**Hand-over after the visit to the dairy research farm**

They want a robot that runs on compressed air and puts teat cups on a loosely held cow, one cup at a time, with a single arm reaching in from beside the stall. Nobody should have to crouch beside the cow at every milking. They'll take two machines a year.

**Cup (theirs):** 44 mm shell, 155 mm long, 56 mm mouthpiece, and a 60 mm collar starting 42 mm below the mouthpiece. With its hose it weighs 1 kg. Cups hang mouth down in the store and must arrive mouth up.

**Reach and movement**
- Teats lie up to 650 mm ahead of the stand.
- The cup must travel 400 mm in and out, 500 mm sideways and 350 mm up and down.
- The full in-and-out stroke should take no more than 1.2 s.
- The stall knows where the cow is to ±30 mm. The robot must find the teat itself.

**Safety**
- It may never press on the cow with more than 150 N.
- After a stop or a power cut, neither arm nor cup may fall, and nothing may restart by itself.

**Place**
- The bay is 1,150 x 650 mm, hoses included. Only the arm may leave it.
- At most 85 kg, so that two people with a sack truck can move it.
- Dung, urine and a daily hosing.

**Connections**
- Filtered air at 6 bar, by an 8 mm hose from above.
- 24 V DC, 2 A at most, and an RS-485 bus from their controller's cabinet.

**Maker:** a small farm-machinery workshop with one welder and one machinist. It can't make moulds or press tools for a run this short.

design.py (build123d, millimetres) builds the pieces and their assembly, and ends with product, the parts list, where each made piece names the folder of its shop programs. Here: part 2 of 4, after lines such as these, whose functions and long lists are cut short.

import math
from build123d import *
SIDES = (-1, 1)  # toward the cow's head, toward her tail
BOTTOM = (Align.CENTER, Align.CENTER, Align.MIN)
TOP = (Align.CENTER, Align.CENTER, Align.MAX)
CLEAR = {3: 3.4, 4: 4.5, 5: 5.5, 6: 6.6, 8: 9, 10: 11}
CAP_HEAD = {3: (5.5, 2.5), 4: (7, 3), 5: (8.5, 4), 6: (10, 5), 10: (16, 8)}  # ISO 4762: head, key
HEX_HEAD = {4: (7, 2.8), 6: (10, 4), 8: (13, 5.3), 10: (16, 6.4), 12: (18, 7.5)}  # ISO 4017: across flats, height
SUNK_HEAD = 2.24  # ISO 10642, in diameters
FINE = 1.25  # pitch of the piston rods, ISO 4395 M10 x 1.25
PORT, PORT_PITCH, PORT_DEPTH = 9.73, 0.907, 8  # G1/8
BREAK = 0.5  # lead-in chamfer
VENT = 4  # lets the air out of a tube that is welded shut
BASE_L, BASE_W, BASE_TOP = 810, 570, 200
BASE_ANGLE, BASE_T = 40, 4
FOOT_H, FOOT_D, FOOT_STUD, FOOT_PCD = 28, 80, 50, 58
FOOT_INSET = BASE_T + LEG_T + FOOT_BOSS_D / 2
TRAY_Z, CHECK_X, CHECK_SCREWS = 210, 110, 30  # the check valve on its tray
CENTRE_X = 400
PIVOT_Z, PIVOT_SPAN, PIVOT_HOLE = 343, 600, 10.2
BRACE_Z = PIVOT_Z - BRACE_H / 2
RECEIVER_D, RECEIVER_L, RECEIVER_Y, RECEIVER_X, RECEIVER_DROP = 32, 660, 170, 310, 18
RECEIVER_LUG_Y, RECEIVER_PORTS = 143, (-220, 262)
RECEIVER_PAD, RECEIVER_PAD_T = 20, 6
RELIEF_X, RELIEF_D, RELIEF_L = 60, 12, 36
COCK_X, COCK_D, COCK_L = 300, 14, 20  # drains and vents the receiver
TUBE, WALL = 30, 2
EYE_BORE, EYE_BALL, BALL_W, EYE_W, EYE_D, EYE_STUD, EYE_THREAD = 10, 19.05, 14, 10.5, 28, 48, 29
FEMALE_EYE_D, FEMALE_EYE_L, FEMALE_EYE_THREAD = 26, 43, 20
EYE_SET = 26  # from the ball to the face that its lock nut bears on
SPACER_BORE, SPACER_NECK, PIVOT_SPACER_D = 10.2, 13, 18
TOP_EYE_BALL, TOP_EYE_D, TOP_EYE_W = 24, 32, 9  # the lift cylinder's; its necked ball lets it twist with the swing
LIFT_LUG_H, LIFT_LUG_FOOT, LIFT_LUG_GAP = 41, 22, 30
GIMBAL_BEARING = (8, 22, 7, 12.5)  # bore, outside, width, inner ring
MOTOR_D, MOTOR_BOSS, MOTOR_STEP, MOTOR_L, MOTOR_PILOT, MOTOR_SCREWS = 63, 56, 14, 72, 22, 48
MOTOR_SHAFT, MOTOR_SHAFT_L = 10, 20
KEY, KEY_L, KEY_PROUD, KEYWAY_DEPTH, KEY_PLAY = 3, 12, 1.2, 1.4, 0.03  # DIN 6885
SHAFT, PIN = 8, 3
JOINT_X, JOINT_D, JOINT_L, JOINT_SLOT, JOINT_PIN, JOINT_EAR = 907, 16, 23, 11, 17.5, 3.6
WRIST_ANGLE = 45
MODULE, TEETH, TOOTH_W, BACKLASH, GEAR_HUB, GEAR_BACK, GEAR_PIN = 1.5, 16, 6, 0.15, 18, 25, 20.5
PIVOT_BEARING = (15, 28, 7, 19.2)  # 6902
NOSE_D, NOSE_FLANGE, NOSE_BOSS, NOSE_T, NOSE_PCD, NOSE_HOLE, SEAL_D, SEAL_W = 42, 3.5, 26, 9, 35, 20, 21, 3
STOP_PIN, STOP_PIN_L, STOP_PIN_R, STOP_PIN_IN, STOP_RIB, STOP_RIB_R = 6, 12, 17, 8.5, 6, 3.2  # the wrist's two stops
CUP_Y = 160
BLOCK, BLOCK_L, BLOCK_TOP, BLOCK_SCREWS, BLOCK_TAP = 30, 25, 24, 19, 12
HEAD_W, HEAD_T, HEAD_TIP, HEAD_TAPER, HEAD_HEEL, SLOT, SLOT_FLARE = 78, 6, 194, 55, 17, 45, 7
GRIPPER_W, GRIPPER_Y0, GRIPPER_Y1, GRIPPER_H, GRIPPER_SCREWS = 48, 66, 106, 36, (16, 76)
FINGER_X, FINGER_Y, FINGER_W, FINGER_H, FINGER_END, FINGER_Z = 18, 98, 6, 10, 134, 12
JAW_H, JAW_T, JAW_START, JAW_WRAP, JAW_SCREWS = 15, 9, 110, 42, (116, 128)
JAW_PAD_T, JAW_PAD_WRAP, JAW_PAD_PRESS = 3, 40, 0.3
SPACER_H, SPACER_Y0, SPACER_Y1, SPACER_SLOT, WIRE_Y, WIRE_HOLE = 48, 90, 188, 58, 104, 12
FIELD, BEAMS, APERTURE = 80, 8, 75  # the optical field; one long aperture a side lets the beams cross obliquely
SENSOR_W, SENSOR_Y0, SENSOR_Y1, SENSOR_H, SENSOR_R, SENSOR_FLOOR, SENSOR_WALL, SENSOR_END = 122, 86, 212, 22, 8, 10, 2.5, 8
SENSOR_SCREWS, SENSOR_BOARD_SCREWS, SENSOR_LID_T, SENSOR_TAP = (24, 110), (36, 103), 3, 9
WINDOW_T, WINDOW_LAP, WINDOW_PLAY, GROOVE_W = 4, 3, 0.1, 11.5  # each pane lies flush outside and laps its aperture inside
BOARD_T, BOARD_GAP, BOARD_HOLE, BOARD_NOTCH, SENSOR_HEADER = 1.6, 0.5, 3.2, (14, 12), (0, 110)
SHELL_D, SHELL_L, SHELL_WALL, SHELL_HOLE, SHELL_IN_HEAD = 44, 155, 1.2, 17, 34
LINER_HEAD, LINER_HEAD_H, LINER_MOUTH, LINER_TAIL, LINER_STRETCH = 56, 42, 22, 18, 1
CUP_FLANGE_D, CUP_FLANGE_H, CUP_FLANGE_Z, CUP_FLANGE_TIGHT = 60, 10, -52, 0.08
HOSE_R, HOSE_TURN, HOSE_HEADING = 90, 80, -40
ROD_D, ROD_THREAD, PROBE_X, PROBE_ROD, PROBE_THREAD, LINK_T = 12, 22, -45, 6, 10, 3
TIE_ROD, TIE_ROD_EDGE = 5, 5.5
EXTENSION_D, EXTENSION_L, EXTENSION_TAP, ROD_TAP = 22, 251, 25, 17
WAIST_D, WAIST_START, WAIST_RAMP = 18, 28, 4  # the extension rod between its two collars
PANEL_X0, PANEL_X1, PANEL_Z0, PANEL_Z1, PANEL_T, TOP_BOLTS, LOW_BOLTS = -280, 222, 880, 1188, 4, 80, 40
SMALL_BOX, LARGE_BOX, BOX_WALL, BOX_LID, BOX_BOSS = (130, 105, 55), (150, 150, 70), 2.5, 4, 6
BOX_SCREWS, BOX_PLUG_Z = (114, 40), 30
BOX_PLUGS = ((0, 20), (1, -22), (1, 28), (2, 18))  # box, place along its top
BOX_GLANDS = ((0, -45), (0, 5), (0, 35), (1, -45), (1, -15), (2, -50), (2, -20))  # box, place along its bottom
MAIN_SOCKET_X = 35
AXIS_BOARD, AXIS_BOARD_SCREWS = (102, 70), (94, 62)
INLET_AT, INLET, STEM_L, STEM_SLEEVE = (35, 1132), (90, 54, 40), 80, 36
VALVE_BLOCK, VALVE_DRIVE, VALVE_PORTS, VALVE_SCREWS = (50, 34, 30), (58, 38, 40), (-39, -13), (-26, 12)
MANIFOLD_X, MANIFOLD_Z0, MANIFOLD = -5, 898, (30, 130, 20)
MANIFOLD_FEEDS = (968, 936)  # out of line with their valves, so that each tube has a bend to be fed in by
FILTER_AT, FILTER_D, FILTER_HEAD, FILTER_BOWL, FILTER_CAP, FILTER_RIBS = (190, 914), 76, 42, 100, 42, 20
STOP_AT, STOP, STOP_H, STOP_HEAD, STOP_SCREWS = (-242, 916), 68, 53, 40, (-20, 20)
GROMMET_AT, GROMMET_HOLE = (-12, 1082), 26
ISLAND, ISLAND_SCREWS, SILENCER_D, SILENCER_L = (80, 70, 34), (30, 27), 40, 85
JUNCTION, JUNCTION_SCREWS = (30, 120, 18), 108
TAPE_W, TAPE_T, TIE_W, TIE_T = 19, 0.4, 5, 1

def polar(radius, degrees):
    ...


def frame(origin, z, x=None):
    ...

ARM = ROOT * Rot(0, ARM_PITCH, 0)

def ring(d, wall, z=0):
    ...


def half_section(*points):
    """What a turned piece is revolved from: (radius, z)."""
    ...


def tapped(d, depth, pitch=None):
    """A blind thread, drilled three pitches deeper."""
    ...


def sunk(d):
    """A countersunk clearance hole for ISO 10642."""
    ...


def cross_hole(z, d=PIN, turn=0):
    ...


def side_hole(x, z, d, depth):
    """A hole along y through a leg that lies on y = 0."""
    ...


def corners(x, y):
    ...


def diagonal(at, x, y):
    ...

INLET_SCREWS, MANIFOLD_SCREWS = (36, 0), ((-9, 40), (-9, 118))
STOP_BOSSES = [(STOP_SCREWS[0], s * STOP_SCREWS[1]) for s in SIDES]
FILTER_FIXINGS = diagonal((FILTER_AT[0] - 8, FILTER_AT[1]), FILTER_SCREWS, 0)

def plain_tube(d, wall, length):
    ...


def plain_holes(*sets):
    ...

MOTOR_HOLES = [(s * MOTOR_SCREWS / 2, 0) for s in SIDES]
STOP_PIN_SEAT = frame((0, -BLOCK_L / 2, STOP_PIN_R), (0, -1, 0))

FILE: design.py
def make_pivot_block():
    with BuildPart() as block:
        with Locations((0, 0, BLOCK_TOP)):
            Box(BLOCK, BLOCK_L, BLOCK_TOP + BLOCK / 2, align=TOP)
        side_hole(0, 0, PIVOT_BEARING[0], BLOCK_L)
        cross_hole(0)
        with Locations(STOP_PIN_SEAT):
            Hole(STOP_PIN / 2, STOP_PIN_IN + 1)
        with Locations(*[(s * BLOCK_SCREWS / 2, 0, BLOCK_TOP) for s in SIDES]):
            tapped(5, BLOCK_TAP)
    return block.part


def by_pivot(across, along):
    """A point of the head's plan, measured across and along the wrist pivot."""
    (ax, ay), (bx, by) = polar(across, -WRIST_ANGLE), polar(along, 90 - WRIST_ANGLE)
    return ax + bx, ay + by


def pair(x, y):
    return [(s * x, y) for s in SIDES]


BLOCK_HOLES = [by_pivot(s * BLOCK_SCREWS / 2, 0) for s in SIDES]


def make_base_plate():
    half, back = HEAD_W / 2, -BLOCK_L / 2
    heel = (-half, half + back * math.sqrt(2))
    with BuildPart() as plate:
        with BuildSketch():
            Polygon(heel, by_pivot(HEAD_HEEL, back), by_pivot(HEAD_HEEL, -back), (half, HEAD_TAPER), (half, HEAD_TIP), (-half, HEAD_TIP), align=None)
            with Locations((0, CUP_Y)):
                Circle(SLOT / 2, mode=Mode.SUBTRACT)
                Rectangle(SLOT, HEAD_TIP, align=(Align.CENTER, Align.MIN), mode=Mode.SUBTRACT)
            Polygon((-SLOT / 2, HEAD_TIP - 2 * SLOT_FLARE), (SLOT / 2, HEAD_TIP - 2 * SLOT_FLARE), (SLOT / 2 + SLOT_FLARE, HEAD_TIP), (-SLOT / 2 - SLOT_FLARE, HEAD_TIP), align=None, mode=Mode.SUBTRACT)
        extrude(amount=HEAD_T)
        for places, d in ((BLOCK_HOLES, 5), (pair(*GRIPPER_SCREWS), 4)):
            with Locations(*[(x, y, HEAD_T) for x, y in places]):
                sunk(d)
        plain_holes((pair(*SENSOR_SCREWS), 4))  # M4
    return plate.part


JAW_X, JAW_PAD_R = FINGER_X + FINGER_W / 2, SHELL_D / 2 - JAW_PAD_PRESS


def jaw_outline():
    inner, outer = JAW_PAD_R + JAW_PAD_T, SHELL_D / 2 + JAW_T
    on_cup = lambda r, a: (polar(r, a)[0], CUP_Y + polar(r, a)[1])
    with BuildSketch() as outline:
        with BuildLine():
            Polyline(on_cup(inner, -JAW_WRAP), (JAW_X, FINGER_END + 2), (JAW_X, JAW_START), (outer, JAW_START), (outer, CUP_Y))
            CenterArc((0, CUP_Y), outer, 0, JAW_WRAP)
            Line(on_cup(outer, JAW_WRAP), on_cup(inner, JAW_WRAP))
            CenterArc((0, CUP_Y), inner, -JAW_WRAP, 2 * JAW_WRAP)
        make_face()
    return outline.sketch


JAW_SCREW_BORE, JAW_SCREW_SINK = 6, 3.5


def make_jaw():
    with BuildPart() as jaw:
        extrude(jaw_outline(), amount=JAW_H / 2, both=True)
        with Locations(*[frame((SHELL_D / 2 + JAW_T, y, 0), (1, 0, 0)) for y in JAW_SCREWS]):
            CounterBoreHole(CLEAR[3] / 2, JAW_SCREW_BORE / 2, JAW_SCREW_SINK)
    return jaw.part


def make_jaw_pad():
    with BuildPart() as pad:
        with BuildSketch(Plane.XZ.rotated((0, 0, -JAW_PAD_WRAP))):
            with Locations((JAW_PAD_R, 0)):
                Rectangle(JAW_PAD_T, JAW_H, align=(Align.MIN, Align.CENTER))
        revolve(axis=Axis.Z, revolution_arc=2 * JAW_PAD_WRAP)
    return pad.part


def spacer_outline():
    with BuildSketch() as outline:
        with Locations((0, SPACER_Y0)):
            Rectangle(HEAD_W, SPACER_Y1 - SPACER_Y0, align=(Align.CENTER, Align.MIN))
        with Locations((0, CUP_Y)):
            Circle(SPACER_SLOT / 2, mode=Mode.SUBTRACT)
            Rectangle(SPACER_SLOT, SPACER_Y1, align=(Align.CENTER, Align.MIN), mode=Mode.SUBTRACT)
    return outline.sketch


SENSOR_SOCKET = frame((0, SPACER_Y0, SPACER_H / 2), (0, -1, 0))


def make_sensor_spacer():
    with BuildPart() as spacer:
        extrude(spacer_outline(), amount=SPACER_H)
        plain_holes((pair(*SENSOR_SCREWS), CLEAR[4]), ([(0, WIRE_Y)], WIRE_HOLE))
        with Locations(SENSOR_SOCKET):
            Hole(10 / 2, WIRE_Y - SPACER_Y0)  # M10 x 1
    return spacer.part


def horseshoe(side, ends, gap, r_out, r_in):
    """The sensor's U, drawn in by side at its flanks, by ends at its back and tips, and by gap round the field."""
    with BuildSketch() as outline:
        with Locations((0, SENSOR_Y0 + ends)):
            Rectangle(SENSOR_W - 2 * side, SENSOR_Y1 - SENSOR_Y0 - 2 * ends, align=(Align.CENTER, Align.MIN))
        with Locations((0, CUP_Y - FIELD / 2 - gap)):
            Rectangle(FIELD + 2 * gap, SENSOR_Y1, align=(Align.CENTER, Align.MIN), mode=Mode.SUBTRACT)
        inside = outline.vertices().group_by(Axis.Y)[1]
        fillet(inside, r_in)
        fillet(outline.vertices().group_by(Axis.Y)[0] + outline.vertices().group_by(Axis.Y)[-1], r_out)
    return outline.sketch


def sensor_outline():
    return horseshoe(0, 0, 0, SENSOR_R, 5.5)


def sensor_room():
    return horseshoe(SENSOR_WALL, SENSOR_END, SENSOR_WALL, 3.5, 2)


def sensor_grooves():
    """Under each arm of the board, for the pane's foot and the ends of the leads."""
    with BuildSketch() as grooves:
        with Locations(*pair(FIELD / 2 + SENSOR_WALL + GROOVE_W / 2, CUP_Y)):
            RectangleRounded(GROOVE_W, 2 * (SENSOR_Y1 - SENSOR_END - CUP_Y), 3.5)
    return grooves.sketch


BEAM_YS = [CUP_Y + FIELD * ((k + 0.5) / BEAMS - 0.5) for k in range(BEAMS)]
SENSOR_LID_SCREWS = pair((SENSOR_W + FIELD) / 4, SENSOR_Y1 - SENSOR_END / 2) + pair(FIELD / 2, SENSOR_Y0 + SENSOR_END / 2)
SENSOR_SCREW_BORE, SENSOR_SCREW_SINK, WIRE_PASS, WIRE_PASS_Y = 8, 5, 9, WIRE_Y - 2
APERTURE_H = SENSOR_H - SENSOR_FLOOR  # from the floor up: the beams run 2 over the board, 3.6 over the sill


def make_sensor_housing():
    with BuildPart() as housing:
        extrude(sensor_outline(), amount=SENSOR_H)
        extrude(Pos(0, 0, SENSOR_FLOOR) * sensor_room(), amount=SENSOR_H, mode=Mode.SUBTRACT)
        extrude(Pos(0, 0, SENSOR_FLOOR) * sensor_grooves(), amount=-WINDOW_LAP, mode=Mode.SUBTRACT)
        with Locations((0, CUP_Y, SENSOR_H)):
            Box(FIELD + 3 * SENSOR_WALL, APERTURE, APERTURE_H, align=TOP, mode=Mode.SUBTRACT)
        with Locations(*[(x, y, SENSOR_FLOOR) for x, y in pair(*SENSOR_SCREWS)]):
            CounterBoreHole(CLEAR[4] / 2, SENSOR_SCREW_BORE / 2, SENSOR_SCREW_SINK)
        plain_holes((pair(*SENSOR_BOARD_SCREWS), 3), ([(0, WIRE_PASS_Y)], WIRE_PASS))
        with Locations(*[(x, y, SENSOR_H) for x, y in SENSOR_LID_SCREWS]):
            tapped(3, SENSOR_TAP)
    return housing.part


def make_sensor_lid():
    with BuildPart() as lid:
        extrude(sensor_outline(), amount=SENSOR_LID_T)
        plain_holes((SENSOR_LID_SCREWS, CLEAR[3]))
    return lid.part


def make_window():
    """y runs down from the lid, z toward the field."""
    length = APERTURE - 2 * WINDOW_PLAY
    with BuildPart() as window:
        Box(length + 2 * WINDOW_LAP, APERTURE_H + WINDOW_LAP - 2 * WINDOW_PLAY, WINDOW_T - SENSOR_WALL, align=(Align.CENTER, Align.MIN, Align.MIN))
        Box(length, APERTURE_H, WINDOW_T, align=(Align.CENTER, Align.MIN, Align.MIN))
    return window.part


def make_sensor_board():
    with BuildPart() as board:
        with BuildSketch():
            add(horseshoe(SENSOR_WALL + BOARD_GAP, SENSOR_END + BOARD_GAP, WINDOW_T + BOARD_GAP, 3.5, 3))
            with Locations((0, SENSOR_Y0 + SENSOR_END)):
                RectangleRounded(BOARD_NOTCH[0], 2 * BOARD_NOTCH[1], 2, mode=Mode.SUBTRACT)
        extrude(amount=BOARD_T)
        plain_holes((pair(*SENSOR_BOARD_SCREWS), BOARD_HOLE))
    return board.part


def make_axis_board():
    with BuildPart() as board:
        with BuildSketch():
            RectangleRounded(*AXIS_BOARD, 2)
        extrude(amount=BOARD_T)
        plain_holes((corners(*AXIS_BOARD_SCREWS), BOARD_HOLE))
    return board.part


# Fittings of the cylinders


def make_link_plate():
    with BuildPart() as plate:
        with BuildSketch():
            Circle(11)
            Polygon((0, -11), (0, 11), (PROBE_X, 7), (PROBE_X, -7), align=None)
            with Locations((PROBE_X, 0)):
                Circle(7)
        extrude(amount=LINK_T)
        plain_holes(([(0, 0)], PIVOT_HOLE), ([(PROBE_X, 0)], CLEAR[4]))
    return plate.part


def make_extension_rod():
    with BuildPart() as rod:
        lower = [(0, 0), (EXTENSION_D / 2, 0), (EXTENSION_D / 2, WAIST_START), (WAIST_D / 2, WAIST_START + WAIST_RAMP)]
        revolve(half_section(*lower, *[(r, EXTENSION_L - z) for r, z in lower[::-1]]), Axis.Z)
        chamfer([rod.faces().sort_by(Axis.Z)[k].edge() for k in (0, -1)], BREAK)
        tapped(10, ROD_TAP, FINE)
        with Locations((0, 0, EXTENSION_L)):
            tapped(10, EXTENSION_TAP)
    return rod.part


# Standard parts


def hexagon(flats, z=0):
    with BuildSketch(Plane.XY.offset(z)) as section:
        RegularPolygon(flats / 2, 6, major_radius=False)
    return section.sketch


def chamfered_hexagon(flats, height):
    corner, drop = flats * 0.58, flats * 0.06
    with BuildPart() as head:
        revolve(half_section((0, 0), (flats / 2 - 0.05, 0), (corner, drop), (corner, height - drop), (flats / 2 - 0.05, height), (0, height)), Axis.Z)
        extrude(hexagon(flats), amount=height, mode=Mode.INTERSECT)
    return head.part


def shank(d, length):
    tip = min(0.12 * d, 0.6)
    return (0, -length), (d / 2 - tip, -length), (d / 2, tip - length)


def make_cap_screw(d, length):
    head, key = CAP_HEAD[d]
    with BuildPart() as screw:
        revolve(half_section(*shank(d, length), (d / 2, 0), (head / 2, 0), (head / 2, 0.9 * d), (head / 2 - 0.09 * d, d), (0, d)), Axis.Z)
        extrude(hexagon(key, d), amount=-0.55 * d, mode=Mode.SUBTRACT)
    return screw.part


def make_sunk_screw(d, length):
    head = SUNK_HEAD * d
    with BuildPart() as screw:
        revolve(half_section(*shank(d, length), (d / 2, (d - head) / 2), (head / 2, 0), (0, 0)), Axis.Z)
        extrude(hexagon(0.62 * d), amount=-0.44 * d, mode=Mode.SUBTRACT)
    return screw.part


def make_button_screw(d, length):
    with BuildPart() as screw:
        with BuildSketch(Plane.XZ):
            with BuildLine():
                Polyline((0.39 * d, 0.55 * d), (0, 0.55 * d), *shank(d, length), (d / 2, 0), (0.95 * d, 0), (0.95 * d, 0.08 * d))
                RadiusArc((0.95 * d, 0.08 * d), (0.39 * d, 0.55 * d), -d)
            make_face()
        revolve(axis=Axis.Z)
        extrude(hexagon(0.64 * d, 0.55 * d), amount=-0.35 * d, mode=Mode.SUBTRACT)
    return screw.part


def make_set_screw(d, length):
    with BuildPart() as screw:
        revolve(half_section(*shank(d, length), (d / 2, 0), (0, 0)), Axis.Z)
        extrude(hexagon(d / 2), amount=-0.39 * d, mode=Mode.SUBTRACT)
    return screw.part


def make_bolt(d, length):
    with BuildPart() as bolt:
        add(chamfered_hexagon(*HEX_HEAD[d]))
        revolve(half_section(*shank(d, length), (d / 2, 0), (0, 0)), Axis.Z)
    return bolt.part


def make_nut(d, height, over_all=None):
    flats = HEX_HEAD[d][0]
    with BuildPart() as nut:
        add(chamfered_hexagon(flats, height))
        if over_all:
            revolve(half_section((0, height), (0.47 * flats, height), (0.47 * flats, over_all - 0.07 * flats), (0.4 * flats, over_all), (0, over_all)), Axis.Z)
        Hole(d / 2)
    return nut.part


def make_dowel(d, length):
    with BuildPart() as dowel:
        Cylinder(d / 2, length, align=BOTTOM)
        chamfer(dowel.edges().filter_by(GeomType.CIRCLE), 0.1 * d)
    return dowel.part


def make_spring_pin(length):
    with BuildPart() as pin:
        Cylinder(PIN / 2, length)
        chamfer(pin.edges().filter_by(GeomType.CIRCLE), 0.3)
        Hole(PIN / 2 - 0.6)
        Box(0.36, PIN, length, align=(Align.CENTER, Align.MAX, Align.CENTER), mode=Mode.SUBTRACT)
    return pin.part


def make_inner_ring(bore, outside, width, shoulder):
    return plain_tube(shoulder, (shoulder - bore) / 2, width)


def make_outer_ring(bore, outside, width, shoulder):
    with BuildPart() as outer:
        Cylinder(outside / 2, width, align=BOTTOM)
        chamfer(outer.edges().filter_by(GeomType.CIRCLE), 0.3)
        Hole(shoulder / 2 + 0.1)
    return outer.part


def make_gimbal_ring(inner):
    with BuildPart() as bearing_ring:
        add((make_inner_ring if inner else make_outer_ring)(*GIMBAL_BEARING))
        with Locations((0, 0, GIMBAL_BEARING[2] / 2)):
            Torus(GIMBAL_BEARING[3] / 2, 1.5 if inner else 1.6, mode=Mode.ADD if inner else Mode.SUBTRACT)
    return bearing_ring.part


LIP_PRESS = 0.2


def make_shaft_seal():
    lip, rim = PIVOT_BEARING[0] / 2 - LIP_PRESS, SEAL_D / 2
    with BuildPart() as seal:
        revolve(half_section((lip, 0.6), (lip + 0.9, 0.4), (lip + 1.3, SEAL_W - 0.9), (rim - 0.9, SEAL_W - 0.9), (rim - 0.9, 0), (rim, 0), (rim, SEAL_W), (lip + 0.6, SEAL_W)), Axis.Z)
    return seal.part


def make_foot_stud():
    with BuildPart() as stud:
        Cylinder(12 / 2, FOOT_STUD, align=BOTTOM)
        chamfer(stud.edges().sort_by(Axis.Z)[-1], 1)
        extrude(hexagon(17), amount=-7)
        with Locations((0, 0, 11 - FOOT_H)):
            Sphere(8)
            Cylinder(4.6, FOOT_H - 18, align=BOTTOM)
    return stud.part


def make_foot_pad():
    with BuildPart() as pad:
        revolve(half_section((0, -FOOT_H), (FOOT_D / 2, -FOOT_H), (FOOT_D / 2, 4 - FOOT_H), (20, 4 - FOOT_H), (13.6, 11.6 - FOOT_H), (11.5, 14.8 - FOOT_H), (0, 14.8 - FOOT_H)), Axis.Z)
        with PolarLocations(FOOT_PCD / 2, 2, start_angle=-45):
            Hole(CLEAR[8] / 2)  # for the anchors in the floor
        with Locations((0, 0, 11 - FOOT_H)):
            Sphere(8.1, mode=Mode.SUBTRACT)
    return pad.part


def eye(d):
    with BuildPart() as head:
        Cylinder(d / 2, EYE_W, rotation=(90, 0, 0))
        fillet(head.edges().filter_by(GeomType.CIRCLE), 1.5)
    return head.part


def race(d):
    with Locations(*[Location((0, s * EYE_W / 2, 0), (90, 0, 0)) for s in SIDES]):
        Hole(0.35 * EYE_BALL + 0.15 * d, 0.5)
    Sphere(EYE_BALL / 2 + 0.03, mode=Mode.SUBTRACT)


def make_rod_end():
    with BuildPart() as body:
        add(eye(EYE_D))
        revolve(half_section(*shank(10, EYE_STUD), (5, EYE_THREAD - EYE_STUD), (5.6, -15.5), (5.8, -12), (0, -12)), Axis.Z)
        race(EYE_D)
    return body.part


def make_female_rod_end():
    with BuildPart() as body:
        add(eye(FEMALE_EYE_D))
        revolve(half_section((0, -FEMALE_EYE_L), (7.5, -FEMALE_EYE_L), (7.5, -17), (5.6, -11.3), (0, -11.3)), Axis.Z)
        extrude(hexagon(17, -FEMALE_EYE_L), amount=6.5)
        with Locations((0, 0, -FEMALE_EYE_L)):
            Hole(10 / 2, FEMALE_EYE_THREAD)
        race(FEMALE_EYE_D)
    return body.part


def make_rod_end_ball():
    with BuildPart() as ball:
        Sphere(EYE_BALL / 2)
        Box(EYE_BALL, BALL_W, EYE_BALL, mode=Mode.INTERSECT)
        side_hole(0, 0, EYE_BORE, BALL_W)
    return ball.part


def make_top_eye():
    with BuildPart() as body:
        Cylinder(TOP_EYE_D / 2, TOP_EYE_W, rotation=(90, 0, 0))
        fillet(body.edges().filter_by(GeomType.CIRCLE), 1.5)
        revolve(half_section(*shank(10, EYE_STUD), (5, -TOP_EYE_D / 2), (4, 2 - TOP_EYE_D / 2), (0, 2 - TOP_EYE_D / 2)), Axis.Z)
        Sphere(TOP_EYE_BALL / 2 + 0.03, mode=Mode.SUBTRACT)
    return body.part


def make_top_eye_ball():
    with BuildPart() as ball:
        Sphere(TOP_EYE_BALL / 2)
        Cylinder(SPACER_NECK / 2, LIFT_LUG_GAP, rotation=(90, 0, 0))
        side_hole(0, 0, EYE_BORE, LIFT_LUG_GAP)
    return ball.part


# Cylinders and their transducers


def cap_middles(c):
    return c["boss"] + c["cap"] / 2, c["length"] - c["cap"] / 2


def cylinder_ports(c):
    return [frame((c["side"] / 2, 0, z), (1, 0, 0), (0, 0, 1)) for z in cap_middles(c)]


def probe_screws(c):
    return [frame((-c["side"] / 2, s * (c["probe"] / 2 + 4), z), (-1, 0, 0)) for s, z in zip(SIDES, cap_middles(c))]


def make_barrel(c):
    start, side, tie_rods = c["boss"] + c["cap"], c["side"], c["side"] - 2 * TIE_ROD_EDGE
    with BuildPart() as body:
        with Locations(*[(0, 0, z) for z in cap_middles(c)]):
            Box(side, side, c["cap"])
        fillet(body.edges().filter_by(Axis.Z), 3)
        with BuildSketch(Plane.XY.offset(start)):
            if c["boss"]:  # a round barrel between tie rods
                Circle(c["bore"] / 2 + 2)
                with GridLocations(tie_rods, tie_rods, 2, 2):
                    Circle(TIE_ROD / 2)
            else:  # a profile with sensor slots
                RectangleRounded(side - 3, side - 3, 6)
                with PolarLocations(side / 2 - 1.5, 4):
                    Rectangle(6, 5, mode=Mode.SUBTRACT)
        extrude(amount=c["length"] - c["cap"] - start)
        if c["boss"]:
            Cylinder(12, c["boss"], align=BOTTOM)
            with GridLocations(tie_rods, tie_rods, 2, 2):
                with Locations((0, 0, c["boss"] - 2), (0, 0, c["length"] + 2)):
                    Cylinder(4, 4)
        with Locations((0, 0, c["length"])):
            Cylinder(13, 0.6 * c["out"], align=BOTTOM)
            Hole(ROD_D / 2 + 0.1, c["cap"] + 1)
        with Locations((0, 0, start)):
            Cylinder(c["bore"] / 2, c["length"] - c["cap"] - start, align=BOTTOM, mode=Mode.SUBTRACT)
        Hole(10 / 2, EYE_STUD - EYE_SET + 2)
        with Locations(*cylinder_ports(c)):
            Hole(PORT / 2, PORT_DEPTH)
        with Locations(*probe_screws(c)):
            Hole(4 / 2, 8)
    return body.part


def shoulder(c):
    return c["length"] + c["out"]


def make_piston_rod(c):
    start = c["boss"] + c["cap"]
    with BuildPart() as rod:
        with Locations((0, 0, start)):
            Cylinder(c["bore"] / 2 - 0.1, c["length"] - c["cap"] - c["stroke"] - start, align=BOTTOM)
            Cylinder(ROD_D / 2, shoulder(c) - start, align=BOTTOM)
            Cylinder(10 / 2, shoulder(c) + ROD_THREAD - start, align=BOTTOM)
        chamfer(rod.edges().sort_by(Axis.Z)[-1], 0.8)
    return rod.part


def probe_lead(c):
    return frame((PROBE_X, 0, -c["tail"] - 12), (0, 0, -1))


def make_transducer(c):
    with BuildPart() as body:
        with Locations((PROBE_X, 0, -c["tail"])):
            Cylinder(c["probe"] / 2, c["length"] + c["tail"], align=BOTTOM)
            chamfer(body.edges().filter_by(GeomType.CIRCLE), 1.5)
            Cylinder(5, 12, align=TOP)  # the cable's gland
        for z in cap_middles(c):
            with Locations((-c["side"] / 2, 0, z)):
                Box(4, c["probe"] + 16, 12, align=(Align.MAX, Align.CENTER, Align.CENTER))
                Box(-PROBE_X - c["side"] / 2, 12, 12, align=(Align.MAX, Align.CENTER, Align.CENTER))
        with Locations((PROBE_X, 0, c["length"])):
            Hole(PROBE_ROD / 2 + 0.1, c["stroke"] + 25)
        with Locations(*probe_screws(c)):
            Hole(CLEAR[4] / 2, 4)
    return body.part


def make_wiper_rod(c):
    with BuildPart() as rod:
        with Locations((PROBE_X, 0, shoulder(c))):
            Cylinder(PROBE_ROD / 2, c["out"] + c["stroke"] + 20, align=TOP)
            Cylinder(4 / 2, PROBE_THREAD, align=BOTTOM)
    return rod.part


# Wrist drive

MOTOR_PORTS = [frame((-MOTOR_D / 2 - 1, s * 9, -MOTOR_L / 2 + s * 8), (-1, 0, 0), (0, -1, 0)) for s in SIDES]
MOTOR_LEAD = frame((-MOTOR_BOSS / 2 - 6, 0, MOTOR_STEP / 2 - MOTOR_L), (-1, 0, 0))


def make_vane_motor():
    with BuildPart() as motor:
        with Locations((0, 0, -MOTOR_L / 2)):
            Cylinder(MOTOR_D / 2, MOTOR_L - 2 * MOTOR_STEP)
            fillet(motor.edges().filter_by(GeomType.CIRCLE), 2)
            Cylinder(MOTOR_BOSS / 2, MOTOR_L)
            Box(MOTOR_D / 2 + 1, 30, 30, align=(Align.MAX, Align.CENTER, Align.CENTER))  # the ports' pad
        Cylinder(MOTOR_PILOT / 2 - 0.02, 2, align=BOTTOM)
        with Locations(MOTOR_LEAD):
            Box(10, 10, 10, align=TOP)  # the end switches
        with Locations((0, 0, -MOTOR_L / 2)):
            Cylinder(15.1, MOTOR_L - 2 * MOTOR_STEP + 0.2, mode=Mode.SUBTRACT)
        Hole(MOTOR_SHAFT / 2 + 0.05, MOTOR_L / 2)
        with Locations(*MOTOR_HOLES):
            Hole(5 / 2, 12)
        with Locations(*MOTOR_PORTS):
            Hole(5 / 2, 6)
    return motor.part


def make_vane_rotor():
    with BuildPart() as rotor:
        with Locations((0, 0, -MOTOR_L / 2)):
            Cylinder(15, MOTOR_L - 2 * MOTOR_STEP)
            Cylinder(MOTOR_SHAFT / 2, MOTOR_L / 2 + MOTOR_SHAFT_L, align=BOTTOM)
        chamfer(rotor.edges().sort_by(Axis.Z)[-1], BREAK)
        with BuildSketch(Plane.XZ):
            with Locations((0, MOTOR_SHAFT_L - 2 - KEY_L / 2)):
                SlotOverall(KEY_L, KEY - KEY_PLAY, rotation=90)
        extrude(amount=-MOTOR_SHAFT / 2 - KEY_PROUD)
    return rotor.part


def make_yoke(pin_turn):
    """Half of a universal joint, DIN 808: its ears lie along x, its hub toward -z."""
    with BuildPart() as yoke:
        with Locations((0, 0, -JOINT_L)):
            Cylinder(JOINT_D / 2, JOINT_L + JOINT_EAR + 1, align=BOTTOM)
            Hole(SHAFT / 2, JOINT_L)
        with BuildSketch(Plane.YZ):
            Rectangle(2 * JOINT_D, 2 * JOINT_SLOT)
            Circle(JOINT_EAR, mode=Mode.SUBTRACT)
            Rectangle(2 * JOINT_EAR, JOINT_SLOT, align=(Align.CENTER, Align.MAX), mode=Mode.SUBTRACT)
            Circle(2.03)
        extrude(amount=JOINT_D, both=True, mode=Mode.SUBTRACT)
        Box(JOINT_D / 2 + 0.2, 2 * JOINT_D, 2 * JOINT_SLOT, mode=Mode.SUBTRACT)
        cross_hole(-JOINT_PIN, turn=pin_turn)
    return yoke.part


def make_joint_cross():
    with BuildPart() as cross:
        Box(JOINT_D / 2, JOINT_D / 2, 6)
        Cylinder(2, JOINT_D - 0.6, rotation=(90, 0, 0))
        Cylinder(2, JOINT_D - 0.6, rotation=(0, 90, 0))
    return cross.part


def make_mitre_gear():
    """Straight bevel teeth with spherical involute flanks; the apex is the origin, the hub lies toward -z."""
    radius, cone = MODULE * TEETH / 2, math.pi / 4
    slant, base = radius / math.sin(cone), math.asin(math.sin(cone) * math.cos(math.radians(20)))
    tip, root = cone + math.atan(MODULE / slant), cone - math.atan(1.25 * MODULE / slant)
    involute = lambda g: math.acos(min(math.cos(g) / math.cos(base), 1)) / math.sin(base) - math.acos(min(math.tan(base) / math.tan(g), 1))
    half_gap = lambda g: math.pi / (2 * TEETH) + BACKLASH / (4 * radius) + involute(g) - involute(cone)
    on_cone = lambda length, g: (length * math.sin(g) / math.cos(g - cone), -length * math.cos(g) / math.cos(g - cone))
    heel, toe = on_cone(slant, root - 0.06), on_cone(slant - TOOTH_W, root - 0.03)
    with BuildPart() as gear:
        revolve(half_section((SHAFT / 2, -GEAR_BACK), (GEAR_HUB / 2, -GEAR_BACK), (GEAR_HUB / 2, heel[1]), heel, on_cone(slant, tip), on_cone(slant - TOOTH_W, tip), toe, (SHAFT / 2, toe[1])), Axis.Z)
        gaps = []
        for depth in (4, 18):
            at = lambda g, s: (depth * math.tan(g) * math.cos(half_gap(g)), s * depth * math.tan(g) * math.sin(half_gap(g)))
            flank = [base + (tip + 0.02 - base) * k / 5 for k in range(6)]
            with BuildSketch(Plane.XY.offset(-depth), mode=Mode.PRIVATE) as gap:
                with BuildLine():
                    for s in SIDES:
                        Spline(*[at(g, s) for g in flank])
                    Polyline(at(base, -1), at(root, -1), at(root, 1), at(base, 1))
                    Line(at(flank[-1], -1), at(flank[-1], 1))
                make_face()
            gaps.append(gap.face().moved(Pos(0, 0, -depth)))
        space = loft(gaps, ruled=True, mode=Mode.PRIVATE)
        with PolarLocations(0, TEETH, start_angle=90 / TEETH):
            add(space, mode=Mode.SUBTRACT)
        cross_hole(-GEAR_PIN)
    return gear.part


# Gripper, in the head's frame

GRIPPER_PORTS = [frame((x, y, BLOCK_TOP - GRIPPER_H), (0, 0, -1), (1, 0, 0)) for x, y in ((6, 76), (6, 94))]


def make_gripper_body():
    with BuildPart() as body:
        with Locations((0, (GRIPPER_Y0 + GRIPPER_Y1) / 2, BLOCK_TOP)):
            Box(GRIPPER_W, GRIPPER_Y1 - GRIPPER_Y0, GRIPPER_H, align=TOP)
        chamfer(body.edges().filter_by(Axis.Z), 1)
        with Locations((0, FINGER_Y - 8, FINGER_Z)):
            Box(GRIPPER_W, GRIPPER_H, FINGER_H + 0.2, align=(Align.CENTER, Align.MIN, Align.CENTER), mode=Mode.SUBTRACT)
        with Locations(*[(x, y, FINGER_Z) for x, y in pair(FINGER_X, FINGER_Y)]):
            Cylinder(2, FINGER_H + 1)
        with Locations(*[(x, y, BLOCK_TOP) for x, y in pair(*GRIPPER_SCREWS)]):
            Hole(4 / 2, 9)
        with Locations(*GRIPPER_PORTS):
            Hole(5 / 2, 6)
    return body.part


def make_finger(side):
    """The far finger's nose runs in the near finger's fork, so that both open alike."""
    x = side * FINGER_X
    with BuildPart() as finger:
        with BuildSketch(Plane.XY.offset(FINGER_Z)):
            with Locations((x, FINGER_Y)):
                Circle(5)
                Rectangle(FINGER_W, FINGER_END - FINGER_Y, align=(Align.CENTER, Align.MIN))
            if side > 0:
                with Locations((x / 2, FINGER_Y)):
                    Rectangle(FINGER_X, 2.6)
                with Locations((0, FINGER_Y)):
                    Circle(2.5)
            else:
                with Locations((x / 2 + 1, FINGER_Y)):
                    Rectangle(FINGER_X + 2, 9)
                with Locations((0, FINGER_Y)):
                    Rectangle(7, 5.06, mode=Mode.SUBTRACT)
            with Locations((x, FINGER_Y)):
                Circle(2.03, mode=Mode.SUBTRACT)
        extrude(amount=FINGER_H / 2, both=True)
        with Locations(*[frame((x, y, FINGER_Z), (1, 0, 0)) for y in JAW_SCREWS]):
            Hole(3 / 2, FINGER_W)
    return finger.part


# Teat cup: origin under the mouthpiece

SHELL_END = SHELL_IN_HEAD - SHELL_L


def make_shell():
    with BuildPart() as shell:
        with BuildSketch(Plane.XZ) as section:
            for inset, mode in ((0, Mode.ADD), (SHELL_WALL, Mode.SUBTRACT)):
                with Locations((0, SHELL_END + inset)):
                    RectangleRounded(SHELL_D - 2 * inset, 2 * SHELL_L, 13 - inset, align=(Align.CENTER, Align.MIN), mode=mode)
            with Locations((SHELL_HOLE / 2, SHELL_END)):
                Rectangle(SHELL_D, SHELL_L, align=Align.MIN, mode=Mode.INTERSECT)
        revolve(axis=Axis.Z)
    return shell.part


def make_liner():
    outer, inner, tail = (SHELL_D - LINER_STRETCH) / 2, SHELL_D / 2 - SHELL_WALL, SHELL_END - LINER_TAIL
    with BuildPart() as liner:
        revolve(half_section(
            (outer, 0), (LINER_HEAD / 2 - 1, 0), (LINER_HEAD / 2, LINER_HEAD_H), (LINER_MOUTH / 2, LINER_HEAD_H), (LINER_MOUTH / 2, LINER_HEAD_H - 2), (inner - 3, LINER_HEAD_H - 3),
            (inner - 3, 12), (11.5, 0), (11, SHELL_END + 35), (5, SHELL_END + 15), (5, tail), (SHELL_HOLE / 2 - 1, tail), (SHELL_HOLE / 2 + 1.5, SHELL_END), (SHELL_HOLE / 2, SHELL_END),
            (SHELL_HOLE / 2, SHELL_END + 15), (13.5, SHELL_END + 35), (14, 0), (inner, 12), (inner, SHELL_IN_HEAD), (outer, SHELL_IN_HEAD)), Axis.Z)
        fillet(liner.edges().filter_by(GeomType.CIRCLE).sort_by(SortBy.RADIUS)[-1], 3)
    return liner.part


def make_cup_flange():
    with BuildPart() as flange:
        Cylinder(CUP_FLANGE_D / 2, CUP_FLANGE_H, align=BOTTOM)
        chamfer(flange.edges().filter_by(GeomType.CIRCLE), 2 * BREAK)
        Hole((SHELL_D - CUP_FLANGE_TIGHT) / 2)
    return flange.part

def make_twin_hose():
    """The first bend of the figure-eight hose: milk line and pulse line."""
    with BuildPart() as hose:
        with BuildSketch():
            for y, d, bore in ((0, 15, 10), (11, 10, 6)):
                with Locations((0, y)):
                    Circle(d / 2)
            for y, d, bore in ((0, 15, 10), (11, 10, 6)):
                with Locations((0, y)):
                    Circle(bore / 2, mode=Mode.SUBTRACT)
        revolve(axis=Axis((HOSE_R, 0, 0), (0, -1, 0)), revolution_arc=HOSE_TURN)
    return hose.part


# Air gear

FITTING_L, ELBOW_H, ELBOW_REACH = 19, 12, 18.5


def make_fitting():
    with BuildPart() as fitting:
        extrude(hexagon(13), amount=5)
        revolve(half_section((0, -6), (PORT / 2, -6), (PORT / 2, 1), (5.9, 1), (5.9, 16.5), (4.5, 16.5), (4.5, 17.8), (5.5, 17.8), (5.5, FITTING_L), (0, FITTING_L)), Axis.Z)
        Hole(4.5 / 2)
        with Locations((0, 0, FITTING_L)):
            Hole(6.1 / 2, 16)
    return fitting.part


REDUCER_BODY, REDUCER_L = 26, 40


def make_reducing_fitting():
    """A fitting with a preset regulator in its body; air returns freely."""
    with BuildPart() as fitting:
        extrude(hexagon(13), amount=REDUCER_BODY)
        Cylinder(PORT / 2, 6, align=TOP)
        Cylinder(5.9, REDUCER_L, align=BOTTOM)
        Hole(4.5 / 2)
        with Locations((0, 0, REDUCER_L)):
            Hole(6.1 / 2, 16)
    return fitting.part


HOLD_H, HOLD_Z, HOLD_REACH = 36, 14, 26
HOLD_MOUTHS = frame((HOLD_REACH, 0, HOLD_Z), (1, 0, 0)), Pos(0, 0, HOLD_H)  # from the servo valve; pilot


def make_holding_valve():
    """A pilot-operated check valve: air leaves the cylinder only while the pilot has pressure, or its button is pressed."""
    with BuildPart() as valve:
        revolve(half_section((0, -6), (PORT / 2, -6), (PORT / 2, 0), (7.5, 0), (7.5, HOLD_H - 14), (4.8, HOLD_H - 14), (4.8, HOLD_H), (0, HOLD_H)), Axis.Z)
        extrude(hexagon(13, HOLD_H - 14), amount=5)
        with Locations(HOLD_MOUTHS[0]):
            Cylinder(5.9, HOLD_REACH, align=TOP)
            Cylinder(3, HOLD_REACH + 10, align=TOP)  # the button
            Hole(6.1 / 2, 16)
        with Locations(HOLD_MOUTHS[1]):
            Hole(4.1 / 2, 12)
        Hole(4.5 / 2, HOLD_Z)
    return valve.part


def make_port_stem():
    with BuildPart() as stem:
        Cylinder(6.5, STEM_L, align=BOTTOM)
        extrude(hexagon(14, STEM_L), amount=-STEM_SLEEVE)
        Cylinder(PORT / 2, 6, align=TOP)
        Hole(3)
        with Locations((0, 0, STEM_L)):
            Hole(PORT / 2, PORT_DEPTH)
    return stem.part


def make_elbow():
    with BuildPart() as elbow:
        Cylinder(5 / 2, 4, align=TOP)
        extrude(hexagon(8), amount=4)
        Cylinder(3.8, ELBOW_H, align=BOTTOM)
        with Locations(Location((-4, 0, ELBOW_H), (0, 90, 0))):
            Cylinder(4.8, ELBOW_REACH + 4, align=BOTTOM)
        with Locations(Location((ELBOW_REACH, 0, ELBOW_H), (0, 90, 0))):
            Hole(4.1 / 2, ELBOW_REACH + 1)
        Hole(2.5 / 2, ELBOW_H)
    return elbow.part


def air_block(size, ports, screws, screw=4, small_ports=()):
    """A valve's or manifold's block, standing on z = 0."""
    with BuildPart() as block:
        Box(*size, align=BOTTOM)
        chamfer(block.edges().filter_by(Axis.Z), 1)
        with Locations(*ports):
            Hole(PORT / 2, PORT_DEPTH)
        for port in small_ports:
            with Locations(port):
                Hole(5 / 2, 6)
        plain_holes((screws, CLEAR[screw]))
    return block.part


VALVE_MID = Pos(-VALVE_BLOCK[0] / 2, 0, 0)
SERVO_PORTS = [frame((-VALVE_BLOCK[0], 0, VALVE_BLOCK[2] / 3), (-1, 0, 0))] + [frame((x, 0, VALVE_BLOCK[2]), (0, 0, 1)) for x in VALVE_PORTS]
SERVO_LEAD = frame((VALVE_DRIVE[0] - 20, 0, VALVE_DRIVE[2] + 14), (0, 0, 1))


def make_servo_block():
    with BuildPart() as block:
        with Locations(VALVE_MID):
            Box(*VALVE_BLOCK, align=BOTTOM)
        chamfer(block.edges().filter_by(Axis.X), 1)
        with Locations(*SERVO_PORTS):
            Hole(PORT / 2, PORT_DEPTH)
        plain_holes(([(VALVE_SCREWS[0], s * VALVE_SCREWS[1]) for s in SIDES], CLEAR[4]))
        with Locations(*[frame((x, VALVE_BLOCK[1] / 2, VALVE_BLOCK[2] / 3), (0, 1, 0)) for x in VALVE_PORTS]):
            Hole(5, 1)  # sintered exhausts
    return block.part


def make_servo_drive():
    with BuildPart() as drive:
        Box(*VALVE_DRIVE, align=(Align.MIN, Align.CENTER, Align.MIN))
        fillet(drive.edges().filter_by(Axis.X), 3)
        with Locations(SERVO_LEAD):
            Cylinder(6, 14, align=TOP)
        with Locations(frame((VALVE_DRIVE[0], 0, VALVE_DRIVE[2] / 2), (1, 0, 0))):
            Cylinder(9, 5, align=BOTTOM)  # the null's cap
    return drive.part


INLET_PORTS = [frame((x, s * INLET[1] / 2, INLET[2] * 0.6), (0, s, 0)) for x, s in ((22, 1), (-12, -1), (22, -1))]  # supply, outlet, exhaust
INLET_COIL = 30
INLET_LEAD = frame((-(INLET[0] + INLET_COIL) / 2, -INLET_COIL / 2 - 12, INLET[2] / 2), (0, -1, 0))


def make_inlet_valve():
    return air_block(INLET, INLET_PORTS, diagonal((0, 0), *INLET_SCREWS))


def make_inlet_coil():
    with BuildPart() as coil:
        with Locations((-(INLET[0] + INLET_COIL) / 2, 0, INLET[2] / 2)):
            Box(INLET_COIL, INLET_COIL, INLET_COIL)
        fillet(coil.edges().filter_by(Axis.X), 3)
        with Locations(INLET_LEAD):
            Cylinder(6, 12, align=TOP)
    return coil.part


COUPLER_H = 72


def make_air_coupler():
    with BuildPart() as coupler:
        extrude(hexagon(19), amount=10)
        revolve(half_section((0, -6), (PORT / 2, -6), (PORT / 2, 1), (9, 1), (9, 16), (12.5, 18), (12.5, 30), (11, 32), (11, 44), (7, 48), (9, 52), (9, 60), (6.5, 62), (6.5, COUPLER_H), (0, COUPLER_H)), Axis.Z)
        Hole(3)
        with Locations((0, 0, COUPLER_H)):
            Hole(4.1, 22)
    return coupler.part


def make_silencer(d, length):
    with BuildPart() as silencer:
        with Locations((0, 0, 6)):
            Cylinder(d / 2, length - 6, align=BOTTOM)
        fillet(silencer.edges().sort_by(Axis.Z)[-1], 0.4 * d)
        extrude(hexagon(13), amount=6)
        Cylinder(PORT / 2, 6, align=TOP)
        Hole(3, length - 0.4 * d)
    return silencer.part


MANIFOLD_MID = MANIFOLD_Z0 + MANIFOLD[1] / 2
MANIFOLD_PORTS = [frame((MANIFOLD[0] / 2, z - MANIFOLD_MID, MANIFOLD[2] / 2), (1, 0, 0)) for z in (FILTER_AT[1], *MANIFOLD_FEEDS)] + [frame((3, -MANIFOLD[1] / 2, MANIFOLD[2] / 2), (0, -1, 0)), frame((3, -12, MANIFOLD[2]), (0, 0, 1))]
PILOT_PORTS = [frame((0, MANIFOLD[1] / 2, MANIFOLD[2] / 2), (0, 1, 0), (0, 0, 1)), frame((3, -40, MANIFOLD[2]), (0, 0, 1), (0, -1, 0))]  # reach, lift


def make_manifold():
    return air_block(MANIFOLD, MANIFOLD_PORTS, [(x, y - MANIFOLD[1] / 2) for x, y in MANIFOLD_SCREWS], small_ports=PILOT_PORTS)


FILTER_PORTS = [frame((-FILTER_D / 2, 0, z), (-1, 0, 0)) for z in (FILTER_D - 18, MANIFOLD[2] / 2)]  # in, out
FILTER_AXIS = frame((0, -FILTER_HEAD / 2, FILTER_D / 2), (0, -1, 0))


def make_filter_head():
    with BuildPart() as head:
        Box(FILTER_D, FILTER_HEAD, FILTER_D, align=BOTTOM)
        fillet(head.edges().filter_by(Axis.Y).group_by(Axis.Z)[-1], 10)
        with Locations(FILTER_AXIS):
            Hole(FILTER_D / 2 - 12, FILTER_HEAD - 8)
        with Locations(*FILTER_PORTS):
            Hole(PORT / 2, PORT_DEPTH)
        with Locations(*[(x - FILTER_AT[0], 0) for x, _ in FILTER_FIXINGS]):
            Hole(5 / 2, 10)
    return head.part


def make_filter_bowl():
    with BuildPart() as bowl:
        Cylinder(FILTER_D / 2 - 2, FILTER_BOWL, align=BOTTOM)
        Hole(FILTER_D / 2 - 5)
    return bowl.part


def make_bowl_guard():
    with BuildPart() as guard:
        extrude(ring(FILTER_D, 2), amount=FILTER_BOWL)
        with Locations((0, 0, FILTER_BOWL / 2)):
            with PolarLocations(FILTER_D / 2, 12):
                Box(8, 8, FILTER_BOWL - 30, mode=Mode.SUBTRACT)
    return guard.part


def make_filter_cap():
    r = FILTER_D / 2
    with BuildPart() as cap:
        revolve(half_section((r - 3, 0), (r, 0), (r, 16), (r - 7, FILTER_CAP), (8, FILTER_CAP), (8, FILTER_CAP + 8), (3, FILTER_CAP + 8), (3, FILTER_CAP + 18), (0, FILTER_CAP + 18), (0, FILTER_CAP - 3), (r - 9, FILTER_CAP - 3), (r - 3, 16)), Axis.Z)
        with PolarLocations(r, FILTER_RIBS):
            Box(2, 3, 14, align=BOTTOM)
    return cap.part


CHECK_VALVE = (50, 42, 20)
CHECK_PORTS = [frame((s * CHECK_VALVE[0] / 2, 0, CHECK_VALVE[2] / 2), (s, 0, 0)) for s in (1, -1)]  # in, out


def make_check_valve():
    return air_block(CHECK_VALVE, CHECK_PORTS, [(0, s * CHECK_SCREWS / 2) for s in SIDES])


RECEIVER = Pos(RECEIVER_X, -RECEIVER_Y, BRACE_Z - RECEIVER_DROP)
RECEIVER_LUGS = [(CENTRE_X + s * RECEIVER_LUG_Y - RECEIVER_X, RECEIVER_Y - RECEIVER_LUG_Y) for s in SIDES]
RECEIVER_MOUTHS = [frame((x, -RECEIVER_D / 2 - 6, -4), (0, -1, 0)) for x in RECEIVER_PORTS] + [frame((RELIEF_X, RECEIVER_D / 2 + 6, -4), (0, 1, 0)), frame((COCK_X, 0, -RECEIVER_D / 2 - 6), (0, 0, -1))]


def make_relief_valve():
    with BuildPart() as valve:
        Cylinder(RELIEF_D / 2, RELIEF_L, align=BOTTOM)
        chamfer(valve.edges().sort_by(Axis.Z)[-1], 4 * BREAK)
        extrude(hexagon(14), amount=8)
        Cylinder(PORT / 2, 6, align=TOP)
        Hole(5 / 2, 10)
        cross_hole(RELIEF_L / 2, VENT)
    return valve.part


def make_drain_cock():
    with BuildPart() as cock:
        revolve(half_section((0, -6), (PORT / 2, -6), (PORT / 2, 0), (4, 0), (4, COCK_L - 8), (COCK_D / 2, COCK_L - 8), (COCK_D / 2, COCK_L), (0, COCK_L)), Axis.Z)
        extrude(hexagon(14), amount=8)
        Hole(5 / 2, 6)
        with Locations((0, 0, COCK_L)):
            Hole(3 / 2, 10)
    return cock.part


def make_receiver():
    with BuildPart() as receiver:
        Cylinder(RECEIVER_D / 2, RECEIVER_L, rotation=(0, 90, 0))
        fillet(receiver.edges().filter_by(GeomType.CIRCLE), 6)
        for x, y in RECEIVER_LUGS:
            with Locations(Location((x, 0, 0), (0, 90, 0))):
                Cylinder(RECEIVER_DROP - 0.5, 14)
            with Locations((x, 0, RECEIVER_DROP - RECEIVER_PAD_T)):
                Box(14, y + 8, 3, align=(Align.CENTER, Align.MIN, Align.MAX))
        with Locations(*RECEIVER_MOUTHS):
            Cylinder(8, 12, align=TOP)
            Hole(PORT / 2, 14)
        Cylinder(RECEIVER_D / 2 - 1.5, RECEIVER_L - 12, rotation=(0, 90, 0), mode=Mode.SUBTRACT)
        plain_holes((RECEIVER_LUGS, CLEAR[5]))
    return receiver.part


ISLAND_PORTS = [frame((ISLAND[0] / 2, 0, 20), (1, 0, 0)), frame((-ISLAND[0] / 2, -16, 21), (-1, 0, 0))]  # supply, exhaust
ISLAND_OUTLETS = [frame((x, y, ISLAND[2]), (0, 0, 1), (-1, 0, 0)) for x, y in ((-28, -12), (-28, 1), (-28, 14), (-28, 27))]
ISLAND_LEAD = frame((4, ISLAND[1] / 2 + 8, ISLAND[2] + 11), (0, 1, 0))


def make_island():
    return air_block(ISLAND, ISLAND_PORTS, diagonal((0, 0), *ISLAND_SCREWS), small_ports=ISLAND_OUTLETS)


def make_island_valves():
    with BuildPart() as valves:
        with Locations((-6, 0, ISLAND[2]), (14, 0, ISLAND[2])):
            Box(18, ISLAND[1] - 10, 22, align=BOTTOM)
        chamfer(valves.edges().filter_by(Axis.Y), 1)
        with Locations(ISLAND_LEAD):
            Box(20, 20, 14, align=TOP)
    return valves.part


# Electrics

LEAD_GLAND_D, TRUNK_GLAND_D, JUNCTION_GLAND_L = 11, 13, 16  # M8, and M10 for the 15-core cable
JUNCTION_LEADS = [frame((0, y, JUNCTION[2] + JUNCTION_GLAND_L), (0, 0, 1)) for y in (-40, -24, -8, 8, 24, 40)]


def make_junction():
    with BuildPart() as box:
        Box(*JUNCTION, align=BOTTOM)
        fillet(box.edges().filter_by(Axis.Z), 4)
        with Locations(*JUNCTION_LEADS):
            Cylinder(LEAD_GLAND_D / 2, JUNCTION_GLAND_L, align=TOP)
        with Locations(JUNCTION_LEADS[-1]):
            Cylinder(TRUNK_GLAND_D / 2, JUNCTION_GLAND_L, align=TOP)
        plain_holes(([(0, s * JUNCTION_SCREWS / 2) for s in SIDES], CLEAR[4]))
    return box.part


BOX_SIZES = (SMALL_BOX, SMALL_BOX, LARGE_BOX)
SOCKET_D, SOCKET_L, PLUG_L, GLAND_D, GLAND_L, GLAND_NUT_H = 20, 13, 52, 12, 22, 3
SOCKET_FLANGE, SOCKET_SEAL, SOCKET_SQUEEZE = 25, 1, 0.2
RESET_D, RESET_THREAD, RESET_DEPTH, RESET_WELL = 12, 12, 23, 3
RESET_HOLE = frame((-SMALL_BOX[0] / 2, 20, BOX_PLUG_Z + 4), (-1, 0, 0))  # in the swing box's outer wall


def box_wall(box, x, side):
    return frame((x, side * BOX_SIZES[box][1] / 2, BOX_PLUG_Z), (0, side, 0))


def box_sockets(box):
    return [box_wall(box, x, 1) for k, x in BOX_PLUGS if k == box] + [box_wall(box, MAIN_SOCKET_X, -1)] * (box == 2)


def box_glands(box):
    return [box_wall(box, x, -1) for k, x in BOX_GLANDS if k == box]


def lid_screws(size):
    return corners(size[0] - 13, size[1] - 13)


def make_box(box):
    w, h, depth = BOX_SIZES[box]
    with BuildPart() as case:
        with BuildSketch():
            RectangleRounded(w, h, 4)
        extrude(amount=depth - BOX_LID)
        with BuildSketch(Plane.XY.offset(BOX_WALL)):
            Rectangle(w - 2 * BOX_WALL, h - 2 * BOX_WALL)
            with Locations(*corners(w - 10, h - 10)):
                RectangleRounded(12, 12, 4, mode=Mode.SUBTRACT)
        extrude(amount=depth, mode=Mode.SUBTRACT)
        with Locations(*[(x, y, BOX_WALL + BOX_BOSS) for x, y in corners(*AXIS_BOARD_SCREWS)]):
            Cylinder(3.5, BOX_BOSS, align=TOP)
            Hole(3 / 2, BOX_BOSS)
        with Locations(*[(x, y, depth - BOX_LID) for x, y in lid_screws(BOX_SIZES[box])]):
            Hole(4 / 2, 12)
        plain_holes((diagonal((0, 0), BOX_SCREWS[0] / 2, BOX_SCREWS[1] / 2), CLEAR[4]))
        for places, d in ((box_sockets(box), SOCKET_D + 0.2), (box_glands(box) + [RESET_HOLE] * (box == 1), GLAND_D + 0.2)):
            with Locations(*places):
                Hole(d / 2, BOX_WALL)
    return case.part


def make_box_lid(size):
    with BuildPart() as lid:
        with BuildSketch():
            RectangleRounded(size[0], size[1], 4)
        extrude(amount=BOX_LID)
        fillet(lid.edges().group_by(Axis.Z)[-1], 1.5)
        with Locations(*[(x, y, BOX_LID) for x, y in lid_screws(size)]):
            sunk(4)
    return lid.part


def make_socket():
    face = SOCKET_SQUEEZE - SOCKET_SEAL - BOX_WALL
    with BuildPart() as socket:
        revolve(half_section((0, -BOX_WALL - 9), (SOCKET_D / 2, -BOX_WALL - 9), (SOCKET_D / 2, face - 2.5), (SOCKET_FLANGE / 2, face - 2.5), (SOCKET_FLANGE / 2, face), (SOCKET_D / 2, face), (SOCKET_D / 2, SOCKET_L), (8.5, SOCKET_L), (8.5, 0), (0, 0)), Axis.Z)
        with PolarLocations(5.5, 7):
            Cylinder(0.75, 9, align=BOTTOM)
    return socket.part


def make_socket_seal():
    return plain_tube(SOCKET_FLANGE, (SOCKET_FLANGE - SOCKET_D) / 2, SOCKET_SEAL)


def make_reset_body():
    with BuildPart() as body:
        revolve(half_section((0, -RESET_DEPTH), (RESET_D / 2 - 1, -RESET_DEPTH), (RESET_D / 2 - 1, -RESET_THREAD), (RESET_D / 2, -RESET_THREAD), (RESET_D / 2, 0), (7, 0), (7, 0.7), (6.2, 1.5), (0, 1.5)), Axis.Z)
        Hole(4.6, RESET_WELL)
        with Locations((0, 0, -RESET_WELL)):
            Cylinder(5.1, 1.1, align=BOTTOM, mode=Mode.SUBTRACT)
    return body.part


def make_reset_button():
    with BuildPart() as button:
        with Locations((0, 0, -RESET_WELL)):
            Cylinder(4.5, RESET_WELL + 1.8, align=BOTTOM)
            Cylinder(5, 1, align=BOTTOM)
        fillet(button.edges().sort_by(Axis.Z)[-1], 0.25)
    return button.part


def make_panel_nut(d, flats, height):
    with BuildPart() as nut:
        extrude(hexagon(flats), amount=height)
        Hole(d / 2)
    return nut.part


def make_plug():
    with BuildPart() as plug:
        revolve(half_section((SOCKET_D / 2, 4), (13, 4), (13, 20), (10.5, 22), (10.5, 36), (7, 40), (7, 43), (9.5, 43), (9.5, 49), (7, 49), (7, PLUG_L), (3.6, PLUG_L), (3.6, 30), (0, 30), (0, SOCKET_L), (SOCKET_D / 2, SOCKET_L)), Axis.Z)
        with Locations((0, 0, 12)):
            with PolarLocations(13, 16):
                Box(1.4, 1.4, 12, mode=Mode.SUBTRACT)  # the ring's grip
    return plug.part


def make_gland():
    with BuildPart() as gland:
        revolve(half_section((0, -8), (GLAND_D / 2, -8), (GLAND_D / 2, 5.5), (8.35, 5.5), (8.35, 16), (6, GLAND_L), (0, GLAND_L)), Axis.Z)
        extrude(hexagon(15), amount=3.5)
        Hole(3.3)
    return gland.part


SENSOR_PLUG_L = 40


def make_sensor_plug():
    with BuildPart() as plug:
        extrude(hexagon(17), amount=4)
        revolve(half_section((0, -10), (5, -10), (5, 1), (7, 1), (7, 7), (9.5, 7), (9.5, 30), (6.5, 31), (6.5, SENSOR_PLUG_L), (0, SENSOR_PLUG_L)), Axis.Z)
        Hole(2.6)
    return plug.part


STOP_SPLIT, STOP_WALL = 27, 2.5
STOP_GLAND = frame((0, STOP / 2, STOP_SPLIT / 2), (0, 1, 0))


def stop_shell(z0, z1, room):
    with BuildPart() as shell:
        with BuildSketch(Plane.XY.offset(z0)):
            RectangleRounded(STOP, STOP, 5)
        extrude(amount=z1 - z0)
        with BuildSketch(Plane.XY.offset(z0 + room)):
            RectangleRounded(STOP - 2 * STOP_WALL, STOP - 2 * STOP_WALL, 3)
        extrude(amount=z1 - z0, mode=Mode.SUBTRACT)
    return shell.part


def make_stop_base():
    with BuildPart() as base:
        add(stop_shell(0, STOP_SPLIT, STOP_WALL))
        with Locations(*STOP_BOSSES):
            Cylinder(4.5, 11, align=BOTTOM)
            Hole(4 / 2, 9)
        with Locations(STOP_GLAND):
            Hole(GLAND_D / 2, STOP_WALL)
    return base.part


def make_stop_lid():
    with BuildPart() as lid:
        add(stop_shell(STOP_SPLIT, STOP_H, -STOP_WALL))
        fillet(lid.edges().group_by(Axis.Z)[-1], 2)
        Hole(11, STOP_H)
    return lid.part


def make_stop_button():
    with BuildPart() as button:
        revolve(half_section((0, STOP_H - 25), (14, STOP_H - 25), (14, STOP_H - STOP_WALL), (11, STOP_H - STOP_WALL), (11, STOP_H), (14.7, STOP_H), (14.7, STOP_H + 11), (9, STOP_H + 11), (9, STOP_H + 20), (STOP_HEAD / 2, STOP_H + 20), (STOP_HEAD / 2, STOP_H + 39), (0, STOP_H + 39)), Axis.Z)
        fillet(button.edges().sort_by(Axis.Z)[-1], 9)
    return button.part


def make_grommet():
    r = GROMMET_HOLE / 2
    with BuildPart() as grommet:
        revolve(half_section((r - 3, -2), (r, -2), (r + 1, 0), (r, 0), (r, PANEL_T), (r + 2, PANEL_T), (r + 2, PANEL_T + 2), (r - 3, PANEL_T + 2)), Axis.Z)
    return grommet.part


def make_strap(d):
    """A cable tie round a bare tube, with its head toward +x."""
    with BuildPart() as strap:
        extrude(ring(d + 2 * TIE_T, TIE_T), amount=TIE_W / 2, both=True)
        with Locations((d / 2 + TIE_T / 2, 0, 0)):
            Box(4, 6, TIE_W, align=(Align.MIN, Align.CENTER, Align.CENTER))
    return strap.part


CLIP_W, CLIP_T, WORM_D, WORM_L = 9, 0.6, 7, 14
WORM = frame(((TUBE + WORM_D) / 2 + CLIP_T, 0, 0), (0, -1, 0))


def make_post_clip():
    with BuildPart() as clip:
        extrude(ring(TUBE + 2 * CLIP_T, CLIP_T), amount=CLIP_W / 2, both=True)
        with Locations(WORM):
            Cylinder(WORM_D / 2 + CLIP_T - 0.1, WORM_L)
            Hole(WORM_D / 2)
    return clip.part


def make_clip_worm():
    with BuildPart() as worm:
        Cylinder(WORM_D / 2, WORM_L)
        extrude(hexagon(7, WORM_L / 2), amount=5)
    return worm.part


def make_band(d, lines, width):
    """Tape or a tie drawn round a tube d and the lines beside it: (angle round the tube, diameter)."""
    with BuildPart() as band:
        with BuildSketch():
            for grow, mode in ((TAPE_T, Mode.ADD), (0, Mode.SUBTRACT)):
                add(taut_outline(d, lines, grow), mode=mode)
        extrude(amount=width / 2, both=True)
    return band.part


def line_beside(d, line):
    return polar((d + line[1]) / 2 + 0.3, line[0])


def taut_outline(d, lines, grow):
    """Arcs round the tube and each line in turn, joined by their common tangents."""
    rounds = [(Vector(0, 0), d / 2 + grow)] + [(Vector(line_beside(d, line)), line[1] / 2 + 0.2 + grow) for line in lines]
    turns = [math.degrees(math.atan2((b - a).Y, (b - a).X) - math.acos((r - s) / (b - a).length)) for (a, r), (b, s) in zip(rounds, rounds[1:] + rounds[:1])]
    with BuildSketch() as outline:
        with BuildLine():
            for k, (centre, r) in enumerate(rounds):
                after, s = rounds[(k + 1) % len(rounds)]
                CenterArc(centre, r, turns[k - 1], (turns[k] - turns[k - 1]) % 360)
                Line(centre + Vector(polar(r, turns[k])), after + Vector(polar(s, turns[k])))
        make_face()
    return outline.sketch


# Where the pieces go

X, Y, Z = Vector(1, 0, 0), Vector(0, 1, 0), Vector(0, 0, 1)
ORIGIN, OVER = Vector(0, 0, 0), Rot(180, 0, 0)
ALONG, ACROSS, UPRIGHT = frame(ORIGIN, X, -Z), frame(ORIGIN, Y, Z), frame(ORIGIN, Y, -X)


def laid(heel, x, y):
    """An angle or flat with its heel at a point and its legs along x and y."""
    return frame(heel, x.cross(y), x)


def on(place, points, z=0):
    return [place * Pos(x, y, z) for x, y in points]


def raised(places, z):
    return [place * Pos(0, 0, z) for place in places]


def within(place, frames):
    return [place * f for f in frames]


def sideways(place, y):
    """Two frames, y to each side of a place, with z pointing outward."""
    return [place * frame((0, s * y, 0), s * Y, X) for s in SIDES]


def on_arm(x):
    return ARM * Pos(x, 0, 0) * ALONG


CORNERS = [Pos(BASE_L / 2 + i * (BASE_L / 2 - BASE_T), j * (BASE_W / 2 - BASE_T)) * Rot(0, 0, 90 * k) for k, (i, j) in enumerate(((-1, -1), (1, -1), (1, 1), (-1, 1)))]
FEET = [corner * Pos(FOOT_INSET - BASE_T, FOOT_INSET - BASE_T) for corner in CORNERS]
